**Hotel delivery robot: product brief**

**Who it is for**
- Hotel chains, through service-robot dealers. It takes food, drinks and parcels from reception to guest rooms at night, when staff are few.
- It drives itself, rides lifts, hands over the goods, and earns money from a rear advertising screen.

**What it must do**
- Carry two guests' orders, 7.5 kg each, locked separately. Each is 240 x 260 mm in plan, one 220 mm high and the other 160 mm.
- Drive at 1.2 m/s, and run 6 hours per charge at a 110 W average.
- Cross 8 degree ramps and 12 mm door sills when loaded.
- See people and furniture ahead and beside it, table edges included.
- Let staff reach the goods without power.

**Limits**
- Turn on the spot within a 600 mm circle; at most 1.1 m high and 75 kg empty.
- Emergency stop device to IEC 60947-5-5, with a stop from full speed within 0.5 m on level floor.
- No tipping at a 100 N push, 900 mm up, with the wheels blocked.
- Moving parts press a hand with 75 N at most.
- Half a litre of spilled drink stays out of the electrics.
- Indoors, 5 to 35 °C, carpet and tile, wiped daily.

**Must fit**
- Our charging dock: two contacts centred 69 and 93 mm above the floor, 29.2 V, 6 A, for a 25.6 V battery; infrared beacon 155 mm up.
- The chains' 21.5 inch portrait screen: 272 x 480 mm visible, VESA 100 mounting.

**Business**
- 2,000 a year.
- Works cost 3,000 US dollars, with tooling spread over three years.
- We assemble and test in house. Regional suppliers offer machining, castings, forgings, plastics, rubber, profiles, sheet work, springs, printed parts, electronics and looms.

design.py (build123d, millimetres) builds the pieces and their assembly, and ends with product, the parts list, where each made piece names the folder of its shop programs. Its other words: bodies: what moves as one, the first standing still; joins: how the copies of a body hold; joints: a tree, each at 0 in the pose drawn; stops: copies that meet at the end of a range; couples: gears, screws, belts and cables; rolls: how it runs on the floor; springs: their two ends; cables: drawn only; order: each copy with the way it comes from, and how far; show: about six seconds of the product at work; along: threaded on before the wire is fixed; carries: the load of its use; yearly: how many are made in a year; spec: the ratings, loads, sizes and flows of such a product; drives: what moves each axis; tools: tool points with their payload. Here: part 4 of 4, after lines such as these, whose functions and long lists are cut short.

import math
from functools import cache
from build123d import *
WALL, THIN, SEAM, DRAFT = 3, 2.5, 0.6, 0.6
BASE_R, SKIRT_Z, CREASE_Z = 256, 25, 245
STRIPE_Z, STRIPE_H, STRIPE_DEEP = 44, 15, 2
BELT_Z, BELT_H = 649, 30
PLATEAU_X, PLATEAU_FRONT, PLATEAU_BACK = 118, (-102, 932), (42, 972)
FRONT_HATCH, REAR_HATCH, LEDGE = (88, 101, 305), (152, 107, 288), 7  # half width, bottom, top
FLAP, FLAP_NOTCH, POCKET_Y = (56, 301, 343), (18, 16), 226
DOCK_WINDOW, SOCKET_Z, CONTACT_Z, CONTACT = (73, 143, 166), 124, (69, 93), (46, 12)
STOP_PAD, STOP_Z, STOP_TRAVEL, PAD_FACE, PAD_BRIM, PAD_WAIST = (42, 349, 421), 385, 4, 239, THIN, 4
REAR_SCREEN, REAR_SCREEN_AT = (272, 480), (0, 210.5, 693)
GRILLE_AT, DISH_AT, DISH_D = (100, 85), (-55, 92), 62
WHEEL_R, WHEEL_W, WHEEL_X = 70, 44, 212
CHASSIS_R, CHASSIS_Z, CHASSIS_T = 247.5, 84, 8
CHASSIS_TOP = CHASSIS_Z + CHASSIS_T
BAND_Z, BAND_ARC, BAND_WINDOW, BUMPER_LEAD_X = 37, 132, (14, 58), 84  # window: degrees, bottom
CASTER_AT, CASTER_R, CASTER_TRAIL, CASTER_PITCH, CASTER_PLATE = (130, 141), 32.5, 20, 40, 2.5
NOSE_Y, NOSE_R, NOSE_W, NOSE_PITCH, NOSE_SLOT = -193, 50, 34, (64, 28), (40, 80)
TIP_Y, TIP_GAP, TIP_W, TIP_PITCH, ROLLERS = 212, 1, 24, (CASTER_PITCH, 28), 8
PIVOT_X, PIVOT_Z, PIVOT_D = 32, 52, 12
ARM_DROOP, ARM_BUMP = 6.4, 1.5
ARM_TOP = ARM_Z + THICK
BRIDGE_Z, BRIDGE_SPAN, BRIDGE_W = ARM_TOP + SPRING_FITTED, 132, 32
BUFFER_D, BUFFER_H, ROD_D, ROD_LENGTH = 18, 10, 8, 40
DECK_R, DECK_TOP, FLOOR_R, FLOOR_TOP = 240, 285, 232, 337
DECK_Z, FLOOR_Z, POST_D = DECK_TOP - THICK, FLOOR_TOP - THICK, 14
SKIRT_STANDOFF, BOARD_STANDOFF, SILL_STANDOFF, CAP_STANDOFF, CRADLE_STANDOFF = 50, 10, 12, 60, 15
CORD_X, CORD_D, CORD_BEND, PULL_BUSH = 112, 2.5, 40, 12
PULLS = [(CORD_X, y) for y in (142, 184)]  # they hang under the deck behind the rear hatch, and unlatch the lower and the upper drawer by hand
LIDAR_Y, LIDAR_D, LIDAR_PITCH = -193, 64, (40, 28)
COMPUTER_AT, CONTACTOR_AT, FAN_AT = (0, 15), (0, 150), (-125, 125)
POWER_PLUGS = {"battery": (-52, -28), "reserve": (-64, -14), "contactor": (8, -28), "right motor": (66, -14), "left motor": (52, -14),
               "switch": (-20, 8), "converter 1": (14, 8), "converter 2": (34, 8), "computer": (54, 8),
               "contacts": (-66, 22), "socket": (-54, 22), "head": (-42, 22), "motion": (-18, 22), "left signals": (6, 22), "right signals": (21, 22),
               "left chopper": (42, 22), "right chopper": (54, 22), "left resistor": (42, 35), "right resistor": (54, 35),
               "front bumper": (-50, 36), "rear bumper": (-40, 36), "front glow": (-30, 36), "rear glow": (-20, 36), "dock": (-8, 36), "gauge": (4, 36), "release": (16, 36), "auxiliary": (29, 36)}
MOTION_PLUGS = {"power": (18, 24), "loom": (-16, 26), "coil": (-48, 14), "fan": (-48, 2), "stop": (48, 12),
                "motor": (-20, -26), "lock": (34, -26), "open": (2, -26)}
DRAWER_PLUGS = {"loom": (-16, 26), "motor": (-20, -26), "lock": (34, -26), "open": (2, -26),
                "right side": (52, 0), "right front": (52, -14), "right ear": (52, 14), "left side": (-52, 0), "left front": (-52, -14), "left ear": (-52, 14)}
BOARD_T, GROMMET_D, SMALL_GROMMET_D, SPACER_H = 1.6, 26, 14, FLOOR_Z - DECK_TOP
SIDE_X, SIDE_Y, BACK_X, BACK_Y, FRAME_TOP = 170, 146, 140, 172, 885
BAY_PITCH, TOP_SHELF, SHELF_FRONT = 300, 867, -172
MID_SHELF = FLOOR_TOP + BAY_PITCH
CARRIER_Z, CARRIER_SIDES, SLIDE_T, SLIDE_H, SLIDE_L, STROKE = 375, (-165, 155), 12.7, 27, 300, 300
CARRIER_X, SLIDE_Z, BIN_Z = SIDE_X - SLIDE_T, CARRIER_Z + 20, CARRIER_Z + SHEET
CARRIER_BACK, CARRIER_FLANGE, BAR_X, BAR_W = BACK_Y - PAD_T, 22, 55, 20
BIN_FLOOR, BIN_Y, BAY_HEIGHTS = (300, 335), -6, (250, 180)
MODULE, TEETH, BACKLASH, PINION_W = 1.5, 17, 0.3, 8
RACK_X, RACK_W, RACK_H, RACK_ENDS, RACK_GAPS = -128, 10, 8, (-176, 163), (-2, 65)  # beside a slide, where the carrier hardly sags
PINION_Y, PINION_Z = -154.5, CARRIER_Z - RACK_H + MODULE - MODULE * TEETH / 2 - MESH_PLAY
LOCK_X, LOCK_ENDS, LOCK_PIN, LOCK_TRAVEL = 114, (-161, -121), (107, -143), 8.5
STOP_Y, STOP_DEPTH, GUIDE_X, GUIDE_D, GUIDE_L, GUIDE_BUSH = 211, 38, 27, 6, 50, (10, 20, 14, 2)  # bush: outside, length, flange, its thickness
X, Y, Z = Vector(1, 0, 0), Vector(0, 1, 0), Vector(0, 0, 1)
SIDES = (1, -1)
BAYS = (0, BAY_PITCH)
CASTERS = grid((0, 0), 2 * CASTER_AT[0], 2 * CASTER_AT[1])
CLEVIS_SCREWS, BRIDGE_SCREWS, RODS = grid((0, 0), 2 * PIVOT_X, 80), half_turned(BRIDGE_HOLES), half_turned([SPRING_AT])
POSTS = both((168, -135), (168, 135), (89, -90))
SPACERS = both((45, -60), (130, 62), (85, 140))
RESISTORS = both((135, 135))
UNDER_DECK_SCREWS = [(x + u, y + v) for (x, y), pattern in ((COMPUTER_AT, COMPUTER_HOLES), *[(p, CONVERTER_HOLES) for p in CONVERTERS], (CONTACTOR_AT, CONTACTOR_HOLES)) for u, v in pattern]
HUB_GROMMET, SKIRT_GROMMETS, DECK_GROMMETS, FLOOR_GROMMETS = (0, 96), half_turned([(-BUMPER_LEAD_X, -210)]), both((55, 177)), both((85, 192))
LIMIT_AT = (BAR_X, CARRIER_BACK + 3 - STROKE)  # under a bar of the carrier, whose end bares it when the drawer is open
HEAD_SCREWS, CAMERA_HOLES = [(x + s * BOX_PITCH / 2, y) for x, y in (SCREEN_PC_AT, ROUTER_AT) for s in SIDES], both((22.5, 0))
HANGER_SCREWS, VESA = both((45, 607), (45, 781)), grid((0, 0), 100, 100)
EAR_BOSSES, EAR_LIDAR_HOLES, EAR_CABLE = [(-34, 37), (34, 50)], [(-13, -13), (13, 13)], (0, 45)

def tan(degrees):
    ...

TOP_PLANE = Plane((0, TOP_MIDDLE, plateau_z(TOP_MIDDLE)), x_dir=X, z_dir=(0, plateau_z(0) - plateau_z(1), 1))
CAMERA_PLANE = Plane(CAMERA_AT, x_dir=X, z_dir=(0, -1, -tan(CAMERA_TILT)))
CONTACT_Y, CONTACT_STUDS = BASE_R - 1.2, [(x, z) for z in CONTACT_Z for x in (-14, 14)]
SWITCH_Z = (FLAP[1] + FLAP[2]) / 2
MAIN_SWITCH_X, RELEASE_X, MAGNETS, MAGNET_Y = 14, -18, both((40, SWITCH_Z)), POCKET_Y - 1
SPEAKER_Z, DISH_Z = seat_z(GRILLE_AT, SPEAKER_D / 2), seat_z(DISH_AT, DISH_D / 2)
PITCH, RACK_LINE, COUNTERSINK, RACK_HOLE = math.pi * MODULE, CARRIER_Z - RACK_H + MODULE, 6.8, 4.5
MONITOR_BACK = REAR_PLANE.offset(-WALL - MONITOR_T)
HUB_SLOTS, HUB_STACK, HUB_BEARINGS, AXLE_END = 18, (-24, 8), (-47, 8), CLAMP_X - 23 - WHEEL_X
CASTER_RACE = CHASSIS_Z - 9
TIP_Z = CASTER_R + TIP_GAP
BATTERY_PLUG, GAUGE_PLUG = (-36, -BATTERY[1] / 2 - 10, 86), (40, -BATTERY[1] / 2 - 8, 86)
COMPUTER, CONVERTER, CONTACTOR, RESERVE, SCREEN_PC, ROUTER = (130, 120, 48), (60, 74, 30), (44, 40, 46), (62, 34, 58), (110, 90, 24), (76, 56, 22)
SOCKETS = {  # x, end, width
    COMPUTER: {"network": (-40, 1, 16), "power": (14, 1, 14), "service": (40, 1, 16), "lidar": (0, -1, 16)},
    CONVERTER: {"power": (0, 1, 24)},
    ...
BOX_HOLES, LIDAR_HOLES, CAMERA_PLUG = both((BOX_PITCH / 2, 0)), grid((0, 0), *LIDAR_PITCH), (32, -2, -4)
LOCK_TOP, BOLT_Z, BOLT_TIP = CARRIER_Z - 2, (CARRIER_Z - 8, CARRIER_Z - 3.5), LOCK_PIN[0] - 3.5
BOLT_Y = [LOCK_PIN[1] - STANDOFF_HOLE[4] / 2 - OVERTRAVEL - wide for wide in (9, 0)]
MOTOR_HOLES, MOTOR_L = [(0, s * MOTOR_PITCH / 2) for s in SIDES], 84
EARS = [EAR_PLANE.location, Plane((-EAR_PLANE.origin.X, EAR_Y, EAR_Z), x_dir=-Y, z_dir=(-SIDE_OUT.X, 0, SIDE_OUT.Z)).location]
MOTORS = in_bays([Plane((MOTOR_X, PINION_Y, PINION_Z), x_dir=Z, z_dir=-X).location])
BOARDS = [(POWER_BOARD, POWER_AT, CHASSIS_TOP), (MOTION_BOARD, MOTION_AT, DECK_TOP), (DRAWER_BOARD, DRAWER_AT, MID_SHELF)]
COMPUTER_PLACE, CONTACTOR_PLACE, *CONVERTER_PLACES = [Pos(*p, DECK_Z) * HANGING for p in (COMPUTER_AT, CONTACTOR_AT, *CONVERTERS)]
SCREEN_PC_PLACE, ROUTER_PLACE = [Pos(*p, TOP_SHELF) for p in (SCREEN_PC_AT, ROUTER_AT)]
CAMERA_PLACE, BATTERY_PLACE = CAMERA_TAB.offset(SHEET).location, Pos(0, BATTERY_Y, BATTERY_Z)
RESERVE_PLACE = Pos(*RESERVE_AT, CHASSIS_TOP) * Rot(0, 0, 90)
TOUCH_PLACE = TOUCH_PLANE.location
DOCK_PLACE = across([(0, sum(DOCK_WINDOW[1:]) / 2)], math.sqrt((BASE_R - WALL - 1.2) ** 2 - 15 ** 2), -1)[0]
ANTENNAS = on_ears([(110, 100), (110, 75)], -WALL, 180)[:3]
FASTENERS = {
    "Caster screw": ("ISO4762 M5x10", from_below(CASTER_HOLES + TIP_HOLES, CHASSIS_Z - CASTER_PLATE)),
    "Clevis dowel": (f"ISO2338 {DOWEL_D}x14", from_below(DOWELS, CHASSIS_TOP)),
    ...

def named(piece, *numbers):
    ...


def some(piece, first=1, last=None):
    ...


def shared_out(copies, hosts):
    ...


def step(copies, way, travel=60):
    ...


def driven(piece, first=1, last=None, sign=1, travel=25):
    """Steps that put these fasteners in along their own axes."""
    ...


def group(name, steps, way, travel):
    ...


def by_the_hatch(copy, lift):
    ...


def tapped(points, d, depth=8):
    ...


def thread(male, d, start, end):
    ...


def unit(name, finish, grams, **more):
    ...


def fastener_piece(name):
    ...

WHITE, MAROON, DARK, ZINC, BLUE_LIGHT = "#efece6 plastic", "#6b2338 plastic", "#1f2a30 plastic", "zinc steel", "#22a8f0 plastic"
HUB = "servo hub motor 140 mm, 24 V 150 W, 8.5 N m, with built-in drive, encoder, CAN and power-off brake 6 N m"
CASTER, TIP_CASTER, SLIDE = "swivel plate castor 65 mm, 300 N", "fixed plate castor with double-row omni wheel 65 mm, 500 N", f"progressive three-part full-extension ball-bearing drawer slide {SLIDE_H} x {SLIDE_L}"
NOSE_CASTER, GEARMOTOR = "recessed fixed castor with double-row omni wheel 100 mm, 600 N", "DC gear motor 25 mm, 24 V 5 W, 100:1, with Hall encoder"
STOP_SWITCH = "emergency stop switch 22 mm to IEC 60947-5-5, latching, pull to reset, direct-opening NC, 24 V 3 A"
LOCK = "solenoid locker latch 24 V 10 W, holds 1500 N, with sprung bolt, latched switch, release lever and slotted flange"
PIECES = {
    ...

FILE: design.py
    "Hub bearing inner ring": unit(HUB, "steel", 14), "Hub bearing outer ring": unit(HUB, "steel", 26),
    "Hub rotor": unit(HUB, "black paint", 1300), "Hub cover": unit(HUB, "aluminium", 95), "Hub tyre": unit(HUB, "black rubber", 240, material="rubber"),
    "Caster plate": unit(CASTER, ZINC, 100), "Caster fork": unit(CASTER, ZINC, 110), "Caster wheel": unit(CASTER, "grey plastic", 90),
    "Anti-tip fork": unit(TIP_CASTER, ZINC, 115), "Anti-tip wheel": unit(TIP_CASTER, "grey plastic", 110),
    "Nose fork": unit(NOSE_CASTER, ZINC, 85), "Nose wheel": unit(NOSE_CASTER, "dark grey plastic", 290),
    "Guide bush": unit("flanged oil-impregnated bronze bush 6 x 10 x 20", "brass", 9, material="sintered bronze"),
    "Pivot bush": unit("flanged polymer plain bearing 12 x 14 x 5", "dark grey plastic", 1, material="acetal (POM)"),
    "Buffer": unit("polyurethane buffer ring 8 x 18 x 10, 90 Shore A", "black rubber", 3, material="rubber"),
    "Guide rod": unit(f"shoulder screw ISO 7379 {ROD_D} x {ROD_LENGTH}, M6", "blackened steel", 23, threads=[thread(True, 6, (0, 0, 0), (0, 0, 11))]),
    "Battery": unit("LiFePO4 battery pack 25.6 V 30 Ah, 30 A, with handle, protection board, thermistor and CAN fuel gauge", "#2a62b8 plastic", 5200),
    "Battery pad": unit("self-adhesive foam pad 120 x 16 x 6", "black rubber", 2, material="foam"),
    "Strap pad": unit("self-adhesive firm foam pad 30 x 20 x 3", "black rubber", 1, material="foam"),
    "Brake resistor": unit("aluminium-clad braking resistor 5 ohm 50 W", "brass", 35),
    "Reserve battery": unit("LiFePO4 reserve battery 25.6 V 0.5 Ah, 2 A, with protection board and flange", "#2a62b8 plastic", 200),
    "Floor light": unit("self-adhesive LED strip, blue, 24 V 2 W", BLUE_LIGHT, 15),
    "Side light": unit("self-adhesive LED bar 196, blue, 24 V 1.5 W", "white plastic", 7),
    "Front light": unit("self-adhesive LED bar 84, blue, 24 V 0.6 W", "white plastic", 3),
    "Ear light": unit("self-adhesive LED bar 50, blue, 24 V 0.4 W", "white plastic", 2),
    "Navigation computer": unit("fanless computer 12 V 20 W", "dark grey paint", 900),
    "Converter": unit("DC-DC converter 24 V to 12 V 5 A", "aluminium", 260),
    "Contactor": unit("DC contactor 50 A with auxiliary contact, coil 24 V 3 W", "black plastic", 130),
    "Fan": unit("fan 60 x 15, 24 V 1.5 W", "black plastic", 40),
    "Chassis grommet": unit("rubber grommet 26 for 8 mm plate", "black rubber", 3, material="rubber"),
    "Skirt grommet": unit("rubber grommet 14 for 8 mm plate", "black rubber", 1, material="rubber"),
    "Deck grommet": unit("rubber grommet 26 for 4 mm sheet", "black rubber", 3, material="rubber"),
    "Cord grommet": unit("rubber grommet 14 for 4 mm sheet", "black rubber", 1, material="rubber"),
    "Back grommet": unit("rubber grommet 26 for 2 mm sheet", "black rubber", 3, material="rubber"),
    "Side grommet": unit("rubber grommet 14 for 2 mm sheet", "black rubber", 1, material="rubber"),
    "Lidar": unit("2D lidar, 25 m, 12 V 3 W", "black plastic", 190, threads=tapped(LIDAR_HOLES, 3)),
    "Ear lidar": unit("time-of-flight lidar, 12 m, 5 V 1 W", "black plastic", 45, threads=tapped(EAR_LIDAR_HOLES, 3)),
    "Depth camera": unit("USB depth sensor module 5 V 2 W", "black plastic", 25, threads=tapped(CAMERA_HOLES, 3, 6)),
    "Dock receiver": unit("infrared docking receiver 3.3 V", "black plastic", 5),
    "Bumper strip": unit("ribbon switch bumper strip 15 x 3, normally open, with 8k2 end resistor", "#1f3fb0 rubber", 45, material="rubber"),
    "Charge socket": {"bought": "JACK 5.5x2.1"}, "Main switch": {"bought": "SWITCH rocker"},
    "Release button": unit("momentary push button 8 mm, normally open, 24 V 2 A", "steel", 5, threads=[thread(True, 8, (0, 0, 0), (0, 0, -12))]),
    "Gearmotor": unit(GEARMOTOR, "steel", 135, threads=tapped(MOTOR_HOLES, 3, -5)), "Gearmotor shaft": unit(GEARMOTOR, "steel", 3),
    "Limit switch": unit("inductive limit switch 24 V, NPN, 5 mm range", "#e0a020 plastic", 15),
    "Drawer lock": unit(LOCK, ZINC, 145), "Lock bolt": unit(LOCK, "steel", 4),
    "Release pull": unit("pull knob 22 mm of a lined Bowden release cord, M6 bush", "red plastic", 10, threads=[thread(True, 6, (0, 0, 0), (0, 0, -PULL_BUSH))]),
    "Screw plug": unit("push-in hole plug 7", WHITE, 1, material="PP"),
    "Slide rail": unit(SLIDE, ZINC, 125), "Slide middle": unit(SLIDE, ZINC, 110), "Slide runner": unit(SLIDE, ZINC, 105),
    "Stop switch": unit(STOP_SWITCH, "black plastic", 25, threads=[thread(True, 22, (0, 0, 0), (0, 0, -12))]),
    "Stop nut": unit("panel nut M22 x 1", "black plastic", 2, threads=[thread(False, 22, (0, 0, 0), (0, 0, 5))]),
    "Stop plunger": unit(STOP_SWITCH, "black plastic", 8),
    "Monitor": unit("open-frame LCD monitor 21.5 inch, 12 V 20 W, VESA 100", "#14161a plastic", 2900, threads=tapped(VESA, 4, 7)),
    "Touchscreen": unit("touchscreen 9 inch, 12 V 5 W", "#2aa4e6 plastic", 330),
    "Screen computer": unit("Android computer 12 V 10 W", "dark grey paint", 300, threads=tapped(BOX_HOLES, 4)),
    "Router": unit("4G and Wi-Fi router 12 V 4 W", "black paint", 150, threads=tapped(BOX_HOLES, 4)),
    "Antenna": unit("self-adhesive antenna", "black plastic", 2),
    "Speaker": unit("loudspeaker 57 mm, 4 ohm 3 W", "black plastic", 60),
    "Speaker membrane": unit("acoustic membrane 58 x 0.5, watertight to 10 kPa, with adhesive rings on both faces", "black plastic", 1),
    "Microphone": unit("USB microphone array 5 V", "#161c20 plastic", 40),
    **{name: fastener_piece(kind) for name, (kind, _) in FASTENERS.items()},
}

HANDS, LEVELS = ((1, 1, "right"), (2, -1, "left")), ((1, "lower"), (2, "upper"))
BODIES, JOINTS, STOPS, DRIVES, COUPLES, SPRINGS = {"base": []}, [], [], [], [], []
for n, s, hand in HANDS:
    arm, wheel, pair = f"{hand} arm", f"{hand} wheel", (2 * n - 1, 2 * n)
    BODIES[arm] = [*[f"{p}-{n}" for p in ("Swing arm", "Axle clamp", "Clamp plate", "Hub stator", "Hub winding", "Hub drive", "Hub brake")],
                   *named("Pivot bush", *pair), *named("Hub bearing inner ring", *pair), *some("Clamp screw", 4 * n - 3, 4 * n)]
    BODIES[wheel] = [f"{p}-{n}" for p in ("Hub rotor", "Hub cover", "Hub tyre")] + named("Hub bearing outer ring", *pair)
    JOINTS += [{"name": f"{hand} suspension", "type": "hinge", "on": "base", "moves": arm, "at": [s * PIVOT_X, 0, PIVOT_Z], "axis": [0, -s, 0], "range": [-ARM_DROOP, ARM_BUMP], "holds_by": "load"},
               {"name": wheel, "type": "hinge", "on": arm, "moves": wheel, "at": [s * WHEEL_X, 0, WHEEL_R], "axis": [1, 0, 0]}]
    STOPS += [{"joint": f"{hand} suspension", "at": end, "between": [f"Swing arm-{n}", f"Buffer-{k}"]} for end, k in ((ARM_BUMP, n), (-ARM_DROOP, n + 2))]
    SPRINGS.append({"copy": f"Spring-{n}", "from": [arm, [*RODS[n - 1], ARM_TOP]], "to": ["base", [*RODS[n - 1], BRIDGE_Z]]})
    DRIVES.append({"joint": wheel, "by": [f"Hub stator-{n}", f"Hub rotor-{n}"], "rated": 8.5, "peak": 25.5, "speed": 984, "brake": True})
for wheel, y, z in (("nose wheel", NOSE_Y, NOSE_R), ("anti-tip wheel", TIP_Y, TIP_Z)):
    BODIES[wheel] = [f"{wheel.capitalize()}-1"]
    JOINTS.append({"name": wheel, "type": "hinge", "on": "base", "moves": wheel, "at": [0, y, z], "axis": [1, 0, 0]})
for n, (x, y) in enumerate(CASTERS, 1):
    BODIES[f"caster fork {n}"], BODIES[f"caster wheel {n}"] = [f"Caster fork-{n}"], [f"Caster wheel-{n}"]
    JOINTS += [{"name": f"caster swivel {n}", "type": "hinge", "on": "base", "moves": f"caster fork {n}", "at": [x, y, CASTER_RACE], "axis": [0, 0, 1]},
               {"name": f"caster wheel {n}", "type": "hinge", "on": f"caster fork {n}", "moves": f"caster wheel {n}", "at": [x, y + CASTER_TRAIL, CASTER_R], "axis": [1, 0, 0]}]
for (n, level), bay in zip(LEVELS, BAYS):
    drawer, pinion, lock, pair = f"{level} drawer", f"{level} pinion", f"{level} lock", (2 * n - 1, 2 * n)
    BODIES[drawer] = [f"Drawer carrier-{n}", f"Rack-{n}", f"Lock pin-{n}", f"{level.title()} bin-1", f"{level.title()} front-1",
                      *[copy for piece in ("Slide runner", "Rack standoff", "Rack screw") for copy in named(piece, *pair)],
                      *[copy for piece in ("Carrier nut", "Carrier screw", "Front washer", "Front screw") for copy in some(piece, 4 * n - 3, 4 * n)], *some("Bin screw", 6 * n - 5, 6 * n)]
    BODIES[pinion], BODIES[lock] = [f"Gearmotor shaft-{n}", f"Pinion-{n}", f"Set screw-{n}"], [f"Lock bolt-{n}"]
    JOINTS += [{"name": lock, "type": "slide", "on": "base", "moves": lock, "at": [BOLT_TIP, BOLT_Y[0], BOLT_Z[0] + bay], "axis": [1, 0, 0], "range": [0, LOCK_TRAVEL]},
               {"name": drawer, "type": "slide", "on": "base", "moves": drawer, "at": [0, 0, SLIDE_Z + bay], "axis": [0, -1, 0], "range": [0, STROKE], "after": {lock: LOCK_TRAVEL}},
               {"name": pinion, "type": "hinge", "on": "base", "moves": pinion, "at": [RACK_X, PINION_Y, PINION_Z + bay], "axis": [1, 0, 0]}]
    for k, s in zip(pair, SIDES):
        middle = f"slide middle {k}"
        BODIES[middle] = [f"Slide middle-{k}"]
        JOINTS.append({"name": middle, "type": "slide", "on": "base", "moves": middle, "at": [s * SIDE_X, 0, SLIDE_Z + bay], "axis": [0, -1, 0], "range": [0, STROKE / 2]})
        # the slide's own roller carries its middle member at half speed
        COUPLES.append({"follows": middle, "drive": drawer, "ratio": 0.5, "between": [f"Slide middle-{k}", f"Slide runner-{k}"], "friction": True})
    STOPS += [{"joint": drawer, "at": 0, "between": [f"Drawer carrier-{n}", f"Drawer buffer-{2 * n}"]}, {"joint": drawer, "at": STROKE, "between": [f"Slide runner-{2 * n}", f"Slide middle-{2 * n}"]}]
    STOPS += [{"joint": lock, "at": end, "between": [f"Lock bolt-{n}", f"Drawer lock-{n}"]} for end in (0, LOCK_TRAVEL)]
    COUPLES.append({"follows": pinion, "drive": drawer, "ratio": 360 / (PITCH * TEETH), "between": [f"Pinion-{n}", f"Rack-{n}"]})
    # 0.45 N m at 64 rpm on a pitch radius of 12.75; the bridge's current limit keeps a pinch to 52 N; without current a hand moves the drawer
    DRIVES += [{"joint": drawer, "by": [f"Gearmotor-{n}", f"Gearmotor shaft-{n}"], "rated": 35, "peak": 52, "speed": 85, "brake": False},
               {"joint": lock, "by": [f"Drawer lock-{n}", f"Lock bolt-{n}"], "rated": 8, "peak": 12, "speed": 100, "brake": False}]
BODIES["stop button"] = ["Stop plunger-1", "Stop pad-1", *some("Guide pin")]
JOINTS.append({"name": "emergency stop", "type": "slide", "on": "base", "moves": "stop button", "at": [0, STOP_Y, STOP_Z], "axis": [0, -1, 0], "range": [0, STOP_TRAVEL], "holds_by": ["Stop switch-1", "Stop plunger-1"]})
STOPS.append({"joint": "emergency stop", "at": STOP_TRAVEL, "between": ["Stop pad-1", "Stop bracket-1"]})
BODIES["switch flap"] = ["Switch flap-1", *some("Flap magnet", 3, 4)]
JOINTS.append({"name": "switch flap", "type": "slide", "on": "base", "moves": "switch flap", "at": [0, POCKET_Y, SWITCH_Z], "axis": [0, 1, 0], "range": [0, 60], "loose": True,
               "holds_by": ["Flap magnet-1", "Flap magnet-3"]})

JOINS = [
    *[[band, "Chassis plate-1", "weld"] for band in named("Bumper band", 1, 2)], [*named("Bumper band", 1, 2), "weld"],
    *[[dowel, "Chassis plate-1", "press"] for dowel in some("Clevis dowel")], *[[pin, "Floor plate-1", "press"] for pin in some("Shell pin")],
    *[[bush, "Stop bracket-1", "press"] for bush in named("Guide bush", 1, 2)],
    *[[f"Pivot bush-{k}", f"Swing arm-{(k + 1) // 2}", "press"] for k in range(1, 5)],
    *[[f"Buffer-{k}", f"Guide rod-{2 - k % 2}", "press"] for k in range(1, 5)],
    *[[plug, hatch, "press"] for plug, hatch in shared_out(named("Screw plug", 1, 2, 3, 4), ["Front hatch-1", "Rear hatch-1"])],
    # studs, nuts and standoffs are clinched: the sheet flows into an undercut of theirs
    *[[copy, host, "press"] for piece, hosts in (
        ("Contact stud", named("Contact bar", 1, 2)), ("Hatch nut", ["Lidar shelf-1", "Hatch rail-1"]), ("Stay nut", ["Retainer stay-1"]), ("Shelf nut", ["Middle shelf-1", "Top shelf-1"]),
        ("Bracket nut", ["Middle shelf-1"]), ("Limit nut", ["Middle shelf-1"]), ("Shelf standoff", ["Middle shelf-1"]), ("Slide nut", named("Side plate", 1, 2)),
        ("Hanger nut", len(HANGER_SCREWS) * ["Screen hanger-1"] + named("Frame bracket", 1, 2)), ("Frame nut", named("Frame bracket", 1, 2)),
        *[(piece, named("Drawer carrier", 1, 2)) for piece in ("Carrier nut", "Rack standoff", "Lock pin")]) for copy, host in shared_out(some(piece), hosts)],
    # knurled inserts are melted in
    *[[insert, "Cap-1", "press"] for insert in some("Cap insert")],
    *[[insert, f"{hand.title()} ear-1", "press"] for n, _, hand in HANDS for insert in some("Ear insert", 2 * n - 1, 2 * n)],
    *[[f"Deck grommet-{k}", "Deck-1" if k <= len(DECK_GROMMETS) else "Floor plate-1", "snap"] for k in range(1, len(DECK_GROMMETS + FLOOR_GROMMETS) + 1)],
    *[[copy, "Chassis plate-1", "snap"] for copy in ("Chassis grommet-1", *named("Skirt grommet", 1, 2))],
    *[[f"{piece}-{n}", plate, "snap"] for piece, plate in (("Back grommet", "Back plate-1"), ("Cord grommet", "Floor plate-1")) for n in (1, 2)],
    *[[f"Side grommet-{n}", f"Side plate-{n}", "snap"] for n in (1, 2)], ["Main switch-1", "Rear shell-1", "snap"],

    # magnets, lenses, the stop pad and its pins are cemented; screens, the camera's window, strips, pads and sensors sit on adhesive tape
    *[[a, b, "glue"] for a, b in [
        ("Battery pad-1", "Battery retainer-1"), ("Bumper strip-1", "Front shell-1"), ("Bumper strip-2", "Rear shell-1"), ("Dock window-1", "Rear hatch-1"), ("Dock receiver-1", "Dock window-1"),
        ("Stop pad-1", "Stop plunger-1"), ("Monitor-1", "Rear frame-1"), ("Touchscreen-1", "Cap-1"), ("Speaker membrane-1", "Cap-1"), ("Speaker-1", "Speaker membrane-1"), ("Microphone-1", "Cap-1"),
        ("Camera window-1", "Top shelf-1"), ("Camera gasket-1", "Camera window-1"), *[(pin, "Stop pad-1") for pin in some("Guide pin")], *shared_out(named("Strap pad", 1, 2, 3, 4), named("Screen strap", 1, 2)),
        ("Antenna-1", "Right upper shell-1"), ("Antenna-2", "Right upper shell-1"), ("Antenna-3", "Left upper shell-1"), *[(b, "Back plate-1") for b in some("Drawer buffer")],
        *[pair for n, _, hand in HANDS for pair in (
            (f"Floor light-{n}", "Chassis plate-1"), (f"Side light-{n}", f"Side plate-{n}"), (f"Front light-{n}", "Middle shelf-1"), (f"Ear lens-{n}", f"{hand.title()} ear-1"),
            (f"Ear light-{n}", f"{hand.title()} upper shell-1"), (f"{hand.title()} belt lens-1", "Oval-1"),
            (f"Flap magnet-{n}", "Rear shell-1"), (f"Flap magnet-{n + 2}", "Switch flap-1"))]]],
]


def suspension_steps(n, s, hand):
    pair = (2 * n - 1, 2 * n)
    hub = [f"Hub {p}-{n}" for p in ("stator", "winding", "drive", "brake", "rotor", "cover", "tyre")] + named("Hub bearing inner ring", *pair) + named("Hub bearing outer ring", *pair)
    return [*group(f"{hand} wheel set", [{"put": [f"Swing arm-{n}"]}, step(f"Clamp plate-{n}", Z), step(f"Pivot bush-{pair[0]}", Y * s, 10), step(f"Pivot bush-{pair[1]}", Y * -s, 10), step(hub, X * s, 70),
                                         step(f"Axle clamp-{n}", -Z), *driven("Clamp screw", 4 * n - 3, 4 * n)], -Z, 150),
            step(f"Pivot pin-{n}", Y * -s, 135), step(f"Pin clip-{n}", X * -s, 16), step(f"Spring-{n}", Z, 100),
            *group(f"{hand} spring seat", [{"put": [f"Spring bridge-{n}"]}, step(f"Spacer-{len(SPACERS) + n}", -Z), *driven("Guide screw", n, n), step(f"Buffer-{n}", -Z)], Z, 100), *driven("Bridge screw", *pair),
            *group(f"{hand} guide", [{"put": [f"Guide rod-{n}"]}, step(f"Buffer-{n + 2}", Z, 90)], -Z, 120)]


def drive_steps(n):
    pair = (2 * n - 1, 2 * n)
    return [step(f"Motor shim-{n}", Z), *group(f"drawer drive {n}", [{"put": [f"Motor bracket-{n}"]}, step([f"Gearmotor-{n}", f"Gearmotor shaft-{n}"], X), *driven("Motor screw", *pair),
                                                                     step(f"Pinion-{n}", -X, 25), *driven("Set screw", n, n)], Z, 60), *driven("Bracket screw", *pair),
            step([f"Drawer lock-{n}", f"Lock bolt-{n}"], Z), *driven("Lock screw", *pair), step(f"Limit switch-{n}", Z), *driven("Limit screw", *pair)]


def side_steps(n, s, hand):
    """A side plate gets its slides on the bench."""
    slides = [step([f"Slide {member}-{k}" for member in ("rail", "middle", "runner")], X * -s) for k in (n, n + 2)]
    return group(f"{hand} side", [{"put": [f"Side plate-{n}"]}, *driven("Slide nut", 6 * n - 5, 6 * n), *slides, *driven("Slide screw", 6 * n - 5, 6 * n),
                                  step(f"Side grommet-{n}", X * s, 15), step(f"Side light-{n}", X * s)], Z, 60)


def shell_steps(n, s, hand):
    out, pair, side = Plane(EARS[n - 1]).z_dir, (2 * n - 1, 2 * n), hand.title()
    upper = [{"put": [f"{side} upper shell-1"]}, step([f"Ear lidar-{n}", f"Ear light-{n}"], out), *driven("Ear lidar screw", *pair),
             *group(f"{hand} ear", [{"put": [f"{side} ear-1"]}, *driven("Ear insert", *pair), step(f"Ear lens-{n}", out)], out, 60), *driven("Ear screw", *pair), step(named("Antenna", *((1, 2), (3,))[n - 1]), -out)]
    return [step(f"{side} lower shell-1", X * s, 260), *driven("Side screw", 4 * n - 3, 4 * n), *group(f"{hand} shoulder", upper, X * s, 200), *driven("Side screw", 4 * n + 5, 4 * n + 8)]


def carrier_steps(n, level):
    """The carrier goes in over its pinion and its lock, and is screwed to the slides through the side plates."""
    four, pair = (4 * n - 3, 4 * n), (2 * n - 1, 2 * n)
    carrier = [{"put": [f"Drawer carrier-{n}"]}, *driven("Carrier nut", *four), *driven("Lock pin", n, n, -1), *driven("Rack standoff", *pair, -1), step(f"Rack-{n}", -Z), *driven("Rack screw", *pair)]
    return [{"group": f"{level} carrier", "steps": carrier}, {"put": [f"@{level} carrier"], "path": [[0, 0, 6.5], [0, -420, 0]]}, *driven("Carrier screw", *four, travel=40)]


def bin_steps(n, level):
    """The bin is screwed on from below, with the drawer pulled out."""
    four, way = (4 * n - 3, 4 * n), (STROKE // PITCH) * PITCH
    cargo = [{"put": [f"{level.title()} bin-1"]}, step(f"{level.title()} front-1", -Y), *driven("Front washer", *four), *driven("Front screw", *four)]
    pulled_out = {copy: [0, -way, 0] for copy in BODIES[f"{level} drawer"] if not copy.startswith("Bin screw")}
    pulled_out |= {f"Lock bolt-{n}": [LOCK_TRAVEL, 0, 0], **{copy: [0, -way / 2, 0] for copy in named("Slide middle", 2 * n - 1, 2 * n)}}
    return [*group(f"{level} cargo", cargo, -Y, 420), step(some("Bin screw", 6 * n - 5, 6 * n), -Z, 20) | {"aside": pulled_out}]


def hooked_in(copy, size, way):
    """A hatch comes off by tipping its top out and lifting its tongues clear."""
    return {"put": [copy], "turn": {"at": [0, way * (BASE_R - WALL), size[1]], "axis": [-way, 0, 0], "angle": 10}, "path": [[0, 0, 7.5], [0, way * 70, 0]]}


ORDER = [
    {"put": ["Chassis plate-1"]}, step("Bumper band-1", -Y), step("Bumper band-2", Y), *driven("Clevis dowel"),
    step(named("Floor light", 1, 2), -Z), step(["Chassis grommet-1", *named("Skirt grommet", 1, 2)], Z, 15), step("Clevis-1", -Z), *driven("Clevis screw"),
    *[s for hand in HANDS for s in suspension_steps(*hand)],
    *[step([f"Caster {p}-{n}" for p in ("plate", "fork", "wheel")], -Z) for n in range(1, 5)], *[step([f"{end} fork-1", f"{end} wheel-1"], -Z, 100) for end in ("Nose", "Anti-tip")], *driven("Caster screw", travel=80),
    *driven("Skirt standoff", sign=-1), *driven("Cradle standoff", sign=-1), step("Battery cradle-1", Z), *driven("Cradle screw"),
    step("Reserve battery-1", Z), *driven("Reserve screw"), step(named("Brake resistor", 1, 2), Z), *driven("Resistor screw"), *driven("Board standoff", 1, 4, -1), step("Power board-1", Z), *driven("Board screw", 1, 4),
    step(named("Deck post", *range(1, len(POSTS) + 1)), Z), *driven("Chassis screw", travel=110),
    *group("deck", [{"put": ["Deck-1"]}, step(named("Spacer", *range(1, len(SPACERS) + 1)), Z), *driven("Spacer screw", 1, 6),
                    *group("rear rail", [{"put": ["Hatch rail-1"]}, *driven("Hatch nut", 3, 4)], -Z, 60), *driven("Rail screw", 3, 4), step(named("Release pull", 1, 2), -Z), *driven("Pull nut"),
                    *group("stay", [{"put": ["Retainer stay-1"]}, *driven("Stay nut")], -Z, 60), *driven("Stay screw"),
                    step(["Navigation computer-1", "Converter-1", "Converter-2", "Contactor-1"], -Z), *driven("Unit screw", 1, len(UNDER_DECK_SCREWS)),
                    step(named("Deck grommet", 1, 2), Z, 15), step("Fan-1", Z), *driven("Fan screw"),
                    *driven("Board standoff", 5, 8, -1), step("Motion board-1", Z), *driven("Board screw", 5, 8)], Z, 100), *driven("Post screw"),
    step("Front shell-1", -Y, 280), *driven("Shell screw", 1, 4, travel=290), *driven("Skirt screw", 1, 4), step("Lidar tray-1", Z, 80), *driven("Tray screw"),
    *group("rear shell", [{"put": ["Rear shell-1"]},
                          *[s for n in (1, 2) for s in group(f"contact {n}", [{"put": [f"Contact bar-{n}"]}, *driven("Contact stud", 2 * n - 1, 2 * n, -1)], Y, 30)], *driven("Contact nut", 1, 4), *driven("Contact nut", 5, 8),
                          step(["Main switch-1", *some("Flap magnet", 1, 2)], Y, 40), step("Release button-1", Y, 40), *driven("Panel nut", 2, 2)], Y, 280), *driven("Shell screw", 5, 8, travel=290), *driven("Skirt screw", 5, 8),
    *group("floor", [{"put": ["Floor plate-1"]}, *driven("Shell pin"), step(named("Deck grommet", 3, 4) + named("Cord grommet", 1, 2), Z, 15), step("Body rim-1", -Z), *driven("Rim screw")], Z, 60), *driven("Spacer screw", 7, 12),
    *drive_steps(1), *driven("Sill standoff", sign=-1), step("Sill-1", Z), *driven("Sill screw"), *[s for hand in HANDS for s in side_steps(*hand)], *driven("Foot screw", 1, 6),
    step("Back plate-1", Z, 120), *driven("Foot screw", 7, 9), step(named("Back grommet", 1, 2), Y, 15), step(some("Drawer buffer"), -Y),
    {"group": "stop", "steps": [{"put": ["Stop bracket-1"]}, step(named("Guide bush", 1, 2), Y, 25), step(["Stop switch-1", "Stop plunger-1"], Y, 50), step("Stop nut-1", -Y, 40)]}, {"put": ["@stop"], "path": [[0, 5, 0], [0, 0, 80]]}, *driven("Stop screw"),
    *group("middle shelf", [{"put": ["Middle shelf-1"]}, *driven("Shelf nut", 1, 6), *driven("Bracket nut"), *driven("Limit nut"), *driven("Shelf standoff", sign=-1),
                            step(named("Front light", 1, 2), -Y), step("Oval-1", -Y), *driven("Oval screw"), *drive_steps(2), step("Drawer board-1", Z), *driven("Board screw", 9, 12)], -Y, 360),
    *group("head", [{"put": ["Top shelf-1"]}, *driven("Shelf nut", 7, 12), step(["Screen computer-1", "Router-1"], Z), *driven("Unit screw", len(UNDER_DECK_SCREWS) + 1),
                    step("Depth camera-1", CAMERA_PLANE.z_dir), *driven("Camera screw"),
                    *group("window", [{"put": ["Camera window-1"]}, step("Camera gasket-1", -CAMERA_PLANE.z_dir)], CAMERA_PLANE.z_dir, 60),
                    *group("cap", [{"put": ["Cap-1"]}, *driven("Cap insert"), *driven("Cap standoff", sign=-1), step("Speaker membrane-1", -Z, 110), step(["Touchscreen-1", "Speaker-1", "Microphone-1"], -Z, 110),
                                   *[s for n in (1, 2) for s in group(f"strap {n}", [{"put": [f"Screen strap-{n}"]}, step(named("Strap pad", 2 * n - 1, 2 * n), TOP_PLANE.z_dir)], -Z, 110)], *driven("Strap screw")], Z, 120), *driven("Cap screw")], Z, 60),
    *driven("Shelf screw"),
    *group("rear screen", [{"put": ["Rear frame-1"]}, step("Monitor-1", -Y, 80),
                           *[s for n in (1, 2) for s in group(f"frame tie {n}", [{"put": [f"Frame bracket-{n}"]}, *driven("Hanger nut", 4 + n, 4 + n), *driven("Frame nut", n, n)], -Y, 60)], *driven("Frame screw"),
                           *group("hanger", [{"put": ["Screen hanger-1"]}, *driven("Hanger nut", 1, 4)], -Y, 60), *driven("VESA screw")], Y, 80), *driven("Hanger screw"),
    *[step(f"{hand.title()} belt lens-1", X * s, 200) for _, s, hand in HANDS], *driven("Belt screw"),
    *[s for level in LEVELS for s in carrier_steps(*level)], *[s for hand in HANDS for s in shell_steps(*hand)],
    *group("stop pad", [{"put": ["Stop pad-1"]}, *driven("Guide pin")], Y, 70), *[s for level in LEVELS for s in bin_steps(*level)],
    {"group": "lidar", "steps": [{"put": ["Lidar shelf-1"]}, *driven("Hatch nut", 1, 2), step("Lidar-1", Z), *driven("Lidar screw")]},
    by_the_hatch("@lidar", -50), *driven("Rail screw", 1, 2, travel=290), step("Battery-1", -Y, 400),
    {"group": "retainer", "steps": [{"put": ["Battery retainer-1"]}, step("Battery pad-1", -Z)]}, by_the_hatch("@retainer", 6), *driven("Retainer screw", travel=150),
    {"group": "rear hatch", "steps": [{"put": ["Rear hatch-1"]}, step("Dock window-1", -Y), step("Dock receiver-1", -Y), step("Charge socket-1", Y), *driven("Panel nut", 1, 1)]},
    hooked_in("Front hatch-1", FRONT_HATCH, -1), hooked_in("@rear hatch", REAR_HATCH, 1), *driven("Hatch screw"), step(named("Screw plug", 1, 2), -Y, 20), step(named("Screw plug", 3, 4), Y, 20),
    *group("flap", [{"put": ["Switch flap-1"]}, step(some("Flap magnet", 3, 4), -Y)], Y, 30), step("Bumper strip-1", -Y, 280), step("Bumper strip-2", Y, 280),
]


# ---------------------------------------------------------------- wiring
def on_board(k, plugs):
    _, centre, z = BOARDS[k]
    return lambda name, pin=0: (centre[0] + plugs[name][0] + pin, centre[1] + plugs[name][1], z + BOARD_STANDOFF + BOARD_T)


def on_unit(place, *point):
    return tuple((place * Pos(*point)).position)


def sockets_of(place, size):
    return lambda name="power": on_unit(place, SOCKETS[size][name][0], SOCKETS[size][name][1] * (size[1] / 2 + 5), size[2] / 2)


def lead(d, start, end, way, finish="black rubber", radius=0):
    """A cable with round bends. Each word of its way is a run: z130 rises to that height, x81,y-120 runs aslant, a bare letter runs to the end's coordinate."""
    corners = [Vector(*start)]
    for run in way.split():
        goal = {word[0]: float(word[1:] or end["xyz".index(word[0])]) for word in run.split(",")}
        corners.append(Vector(*[goal.get(axis, now) for axis, now in zip("xyz", corners[-1])]))
    corners[-1] = Vector(*end)
    ways = [(b - a).normalized() for a, b in zip(corners, corners[1:])]
    points = [(corners[0], ways[0])]
    for corner, before, after in zip(corners[1:], ways, ways[1:]):
        leg = (radius or BEND * d) * tan(before.get_angle(after) / 2)
        points += [(corner - before * leg, before), (corner + after * leg, after)]
    return {"d": d, "finish": finish, "through": [["base", [round(v, 2) for v in p], [round(v, 3) for v in w]] for p, w in [*points, (corners[-1], ways[-1])]]}


def hub_lead(s, hand, way):
    """Down through the chassis, between the clevis's eyes, and over the pivot, where the arm moves least, to the hollow axle."""
    cable = lead(6, power(f"{hand} motor"), (s * PIVOT_X, 0, PIVOT_Z + 11), way + " z y x", "orange rubber")
    cable["through"] += [[f"{hand} arm", [s * x, 0, WHEEL_R], [s, 0, 0]] for x in (WHEEL_X + AXLE_END - 12, WHEEL_X - 32)]
    return cable


BEND, RED, GREY, UNDER_RACK = 3.3, "red rubber", "grey rubber", "z669 x-96 x-108,z657 x-138 x-150,z669"
STRIP_Y = math.sqrt((BASE_R - STRIPE_DEEP) ** 2 - BUMPER_LEAD_X ** 2)
power, motion, drawer_board = [on_board(k, plugs) for k, plugs in enumerate((POWER_PLUGS, MOTION_PLUGS, DRAWER_PLUGS))]
computer, contactor = sockets_of(COMPUTER_PLACE, COMPUTER), sockets_of(CONTACTOR_PLACE, CONTACTOR)
screen_pc, router = sockets_of(SCREEN_PC_PLACE, SCREEN_PC), sockets_of(ROUTER_PLACE, ROUTER)

# Rails
#   25.6 V, 30 A: battery, 30 A fuse on the power board; charged at 29.2 V, 6 A from the contact bars or 3 A from the socket, each through a fuse and a diode of its own
#   drives, 25.6 V, 26 A: through the contactor, whose coil lies in series with the stop button; the button cuts the drives at once, the hubs' brakes close,
#     and it stays in until it is pulled out
#   logic, 25.6 V, 7.5 A fuse: through the main switch to both converters; a 2 A fuse feeds the floor lights, the motion board and the drawer board
#     (each with 3.3 V 1 A of its own), and a 0.5 A fuse there the belt and ear lights
#   12 V, 5 A, first converter: navigation computer with the lidar
#   12 V, 5 A, second converter: screen computer with monitor, touchscreen and router; its USB ports give 5 V
# Loads and inputs
#   hub motors with encoders: built-in drives, commanded over CAN, each on a 15 A fuse and set to draw 12 A at most from the drives rail;
#     the 21 A of peak torque flow only in the windings, and up to 0.4 m/s; one hub lead each (2 x 1.5 mm2, chopper pair 2 x 0.75 mm2, CAN, brake pair)
#   hub brakes, 0.4 A each, released by current from the pack (2 A fuse): through the contactor's auxiliary contact, or, to push the robot by hand,
#     through the release button for as long as it is held; that has a sense line of its own, and the controller won't drive while it reads closed
#   reserve battery: charged from the pack through a diode and a 0.05 A limiter, with a voltage sense; when the pack is flat, it releases the brakes
#     through a 2 A fuse, a diode and the release button
#   braking resistors, 6 A: the hub drives' choppers, by way of 10 A plugs on the power board
#   drawer motors with Hall encoders: a DRV8871 each on the drives rail (2 A fuse), limited to 0.5 A; the lower on the motion board, the upper on the drawer board
#   drawer locks, 0.4 A, opened by current: a switch and a plug on each of those boards; without current, a cord each from behind the rear hatch
#   each lock's latched switch and each drawer's open switch: two inputs on each of those boards
#   stop button, contactor coil (0.13 A), fan (0.06 A): plugs of the motion board
#   bumper strips: an input each, which also sees a broken lead; the controller brakes and backs off
#   bumper strips, release button, dock receiver, floor lights, and a voltage sense on each charging inlet: on the power board, through the trunk to the motion board
#   the pack's fuel gauge and thermistor: its CAN lead to the power board
#   lidar: navigation computer; depth camera, ear lidars, microphone, speaker: screen computer; antennas: router
#   belt and ear lights: three switches on the drawer board
# On each board, two plugs are alike only where they have the same voltages on the same pins
CABLES = [
    lead(8, power("battery"), on_unit(BATTERY_PLACE, *BATTERY_PLUG), "z x-108 y-200 x y", RED),
    lead(3, power("gauge"), on_unit(BATTERY_PLACE, *GAUGE_PLUG), "z130 y222 x80 x104,y198 y-185 z x y", GREY),
    lead(3, power("reserve"), sockets_of(RESERVE_PLACE, RESERVE)(), "z x-104 y x", RED),
    lead(8, power("contactor"), contactor("poles"), "z156 y212 z192 x,z208 z y", RED),
    hub_lead(1, "right", "z150 y96 x4"),
    hub_lead(-1, "left", "z135 x-4 y96"),
    lead(5, power("motion"), motion("power"), "z215 y176,z227 z275 x-56 z327 x y z"),
    lead(4.5, power("head"), screen_pc(), "z142 y184,z152 z164 x-54,z176 z297 y188,z307 z327 x z765 y178,z777 z y", RED),
    lead(4, computer("network"), router("base"), "y94 x60,y114 y180 z285 y188,z295 z309 x80,z329 z351 y178,z361 z843 x,z855 z y", GREY),
    lead(3.6, motion("loom"), drawer_board("loom"), "z327 x-54 y196 x-84 z347 y184,z359 z655 y162 y146,z671 y x z"),
    lead(4, motion("stop"), (0, STOP_Y - 24, STOP_Z - 7.5), "z323 y148 x88 y z362 x z"),
    lead(4, power("switch"), (MAIN_SWITCH_X, POCKET_Y - 17.1, SWITCH_Z), "z229 x50 z x y", RED),
    lead(5, power("converter 1"), sockets_of(CONVERTER_PLACES[0], CONVERTER)(), "z146 x z y"),
    lead(5, power("converter 2"), sockets_of(CONVERTER_PLACES[1], CONVERTER)(), "z148 y128 x z y"),
    lead(3, motion("coil"), contactor("coil"), "z321 y146 x-52,y154 y170 z y108 x y"),
    lead(5, power("computer"), computer(), "z148 y116 z x28 x16,y104 x y"),
    lead(4, computer("lidar"), (0, LIDAR_Y + 18, DECK_Z), "y-70 x40,z266 y x z", GREY),
    lead(2.5, power("release"), (RELEASE_X, POCKET_Y - 19, SWITCH_Z), "z215 x53,y183 z304 x z y"),
    lead(2.5, motion("fan"), (FAN_AT[0] + 30, FAN_AT[1] - 15, DECK_TOP + 8), "z319 x-80 z x"),
    lead(3.5, motion("motor"), on_unit(MOTORS[0], 0, 0, -MOTOR_L), "z y x"),
    lead(3, motion("lock"), (LOCK_X - 6, LOCK_ENDS[1], FLOOR_TOP + 6), "z x y"),
    lead(2.5, motion("open"), (BAR_X, LIMIT_AT[1] + 8, FLOOR_TOP + 6), "z y-10 x y"),
    lead(4, power("socket"), (0, BASE_R - 13.8, SOCKET_Z), "z152 y222 z x y"),
    lead(3, power("contacts", -2), (CONTACT_STUDS[2][0], CONTACT_Y - 9.5, CONTACT_Z[1] + 1.5), "z140 y216 x y z", RED),
    lead(3, power("contacts", 2), (CONTACT_STUDS[0][0] - 1, CONTACT_Y - 9.3, CONTACT_Z[0] + 1), "z144 y212 x-22 y z77 x,z"),
    lead(2.5, power("dock"), on_unit(DOCK_PLACE, 0, 0, 6), "z y226 x,y234 y"),
    lead(4, power("right resistor"), (RESISTORS[0][0] - 14, RESISTORS[0][1], CHASSIS_TOP + 10), "z142 x82 z y x"),
    lead(4, power("left resistor"), (RESISTORS[1][0] + 14, RESISTORS[1][1], CHASSIS_TOP + 10), "z140 x22 x-14,y178 x-90 z y x"),
    lead(2.5, power("front bumper"), (-BUMPER_LEAD_X, -STRIP_Y, STRIPE_Z), "z148 x-82 z100 y110 x-76,y100 y-190 x,y-198 y-212 z y"),
    lead(2.5, power("front glow"), (-66, -230, CHASSIS_Z - 3), "z134 y180 x-80 z105 y110 x-72,y100 y-186 x-81.5,y-196 y-208.5 z62 x,y z"),
    lead(2.5, power("rear bumper"), (BUMPER_LEAD_X, STRIP_Y, STRIPE_Z), "z123 y212,z136 x z y"),
    lead(2.5, power("rear glow"), (66, 230, CHASSIS_Z - 3), "z148 y208.5,z158 x81.5 z62 x,y z"),
    lead(3.5, drawer_board("motor"), on_unit(MOTORS[1], 0, 0, -MOTOR_L), "z668 y0 y-20,z y-60 x-20,y-80 y x"),
    lead(3, drawer_board("lock"), (LOCK_X - 6, LOCK_ENDS[1], MID_SHELF + 6), "z668 y10 z x y"),
    lead(2.5, drawer_board("open"), (BAR_X, LIMIT_AT[1] + 8, MID_SHELF + 6), "z668 y10 z y-20 x y"),
    lead(1.6, drawer_board("right side"), (SIDE_X + 4.2, 40, BELT_Z + 2.5), "z669 y0 x176 y24 x,y30 y z"),
    lead(1.6, drawer_board("right front"), (134, SHELF_FRONT - 1.5, BELT_Z), "z665 y-98 z x144 y x"),
    lead(1.6, drawer_board("right ear"), on_unit(EARS[0], 8, 64, 1.6), "z669 y148 x172 z871 x188 y-22 x198 x204,y x214 z x"),
    lead(2.5, screen_pc("right lidar"), on_unit(EARS[0], 0, 19, 16), "y x148 x158,z889 x180 x196,z873 x z", GREY),
    lead(1.6, drawer_board("left side"), (-SIDE_X - 4.2, 40, BELT_Z + 2.5), UNDER_RACK + " x-160 y0 x-176 y24 x,y30 y z"),
    lead(1.6, drawer_board("left front"), (-134, SHELF_FRONT - 1.5, BELT_Z), "z669 x-96 x-108,z657 x-144 y-100 y-108,z y x"),
    lead(1.6, drawer_board("left ear"), on_unit(EARS[1], 8, 64, 1.6), UNDER_RACK + ",z671 x-160 y0 x-176 y-30 z873 x-196 x-202,y x-214 z x"),
    lead(2.5, screen_pc("left lidar"), on_unit(EARS[1], 0, 19, 16), "y4 x-148 x-158,z889 x-188 z867 y x z", GREY),
    lead(4, screen_pc("monitor"), on_unit(MONITOR_BACK.location, 104, 50 - REAR_SCREEN[1] / 2, -9), "y134 x-76,y146 y178 x z581 y182,z573 z561 y,z541 z"),
    lead(4, screen_pc("network"), router("screen"), "y140 x-18 x-10,z x y", GREY),
    lead(4, screen_pc("camera"), on_unit(CAMERA_PLACE, *CAMERA_PLUG), "y-32 x y-120 y-150,z897 y-172 y,z", GREY),
    lead(4, screen_pc("touchscreen"), on_unit(TOUCH_PLACE, -72, -20, -6), "y z"),
    lead(3, screen_pc("microphone"), (*DISH_AT, DISH_Z - 8), "y2 z895 x,z903 z933 y z", GREY),
    lead(2.5, screen_pc("speaker"), (GRILLE_AT[0] - 14, GRILLE_AT[1], SPEAKER_Z - 16), "y136 z y x"),
    lead(1.4, router("4G"), on_unit(ANTENNAS[0], 0, 0, 1), "y26 z y x"),
    lead(1.4, router("4G second"), on_unit(ANTENNAS[1], 0, 0, 1), "y26 z y x"),
    lead(1.4, router("Wi-Fi"), on_unit(ANTENNAS[2], 0, 0, 1), "y26 z y x"),
    # Bowden cords from the locks' release levers: one wide quarter turn each, so that the bolt's 8 N are 10 N at the knob
    *[lead(CORD_D, (CORD_X, LOCK_ENDS[1], FLOOR_TOP + 20 + bay), (*pull, DECK_Z + PULL_BUSH), "y z", GREY, CORD_BEND) for bay, pull in zip(BAYS, PULLS)],
]

product = {
    "name": "Hotel delivery robot",
    "yearly": 2000,
    "pieces": PIECES,
    "bodies": BODIES,
    "joins": JOINS,
    "joints": JOINTS,
    "stops": STOPS,
    "couples": COUPLES,
    "springs": SPRINGS,
    "drives": DRIVES,
    "rolls": {"along": [0, -1, 0], "wheels": [[f"{hand} wheel", f"Hub tyre-{n}"] for n, _, hand in HANDS] + [[f"caster wheel {n}", f"Caster wheel-{n}"] for n in range(1, 5)]
              + [["nose wheel", "Nose wheel-1"]]},
    "tools": [{"on": f"{level.title()} bin-1", "at": [0, BIN_Y, BIN_Z + THIN + bay], "payload_kg": 7.5} for (_, level), bay in zip(LEVELS, BAYS)],
    "carries": [{"on": [f"{level.title()} bin-1"], "newtons": 75} for _, level in LEVELS],
    "cables": CABLES,
    "order": ORDER,
    # one drawer is unlocked at a time
    "show": [{"move": {"roll": 600}, "seconds": 1.5},
             *[{"light": True, "move": {f"{level} {joint}": to}, "seconds": seconds} for level in ("upper", "lower")
               for joint, to, seconds in (("lock", LOCK_TRAVEL, 0.1), ("drawer", STROKE, 1.1), ("drawer", 0, 0.9), ("lock", 0, 0.1))],
             {"move": {"roll": 0}, "seconds": 1.2}],
    "spec": {"grams": 65000, "size": [2 * BASE_R, 2 * BASE_R, PLATEAU_BACK[1]], "volts": 25.6, "watts": 110, "run_hours": 6},
}
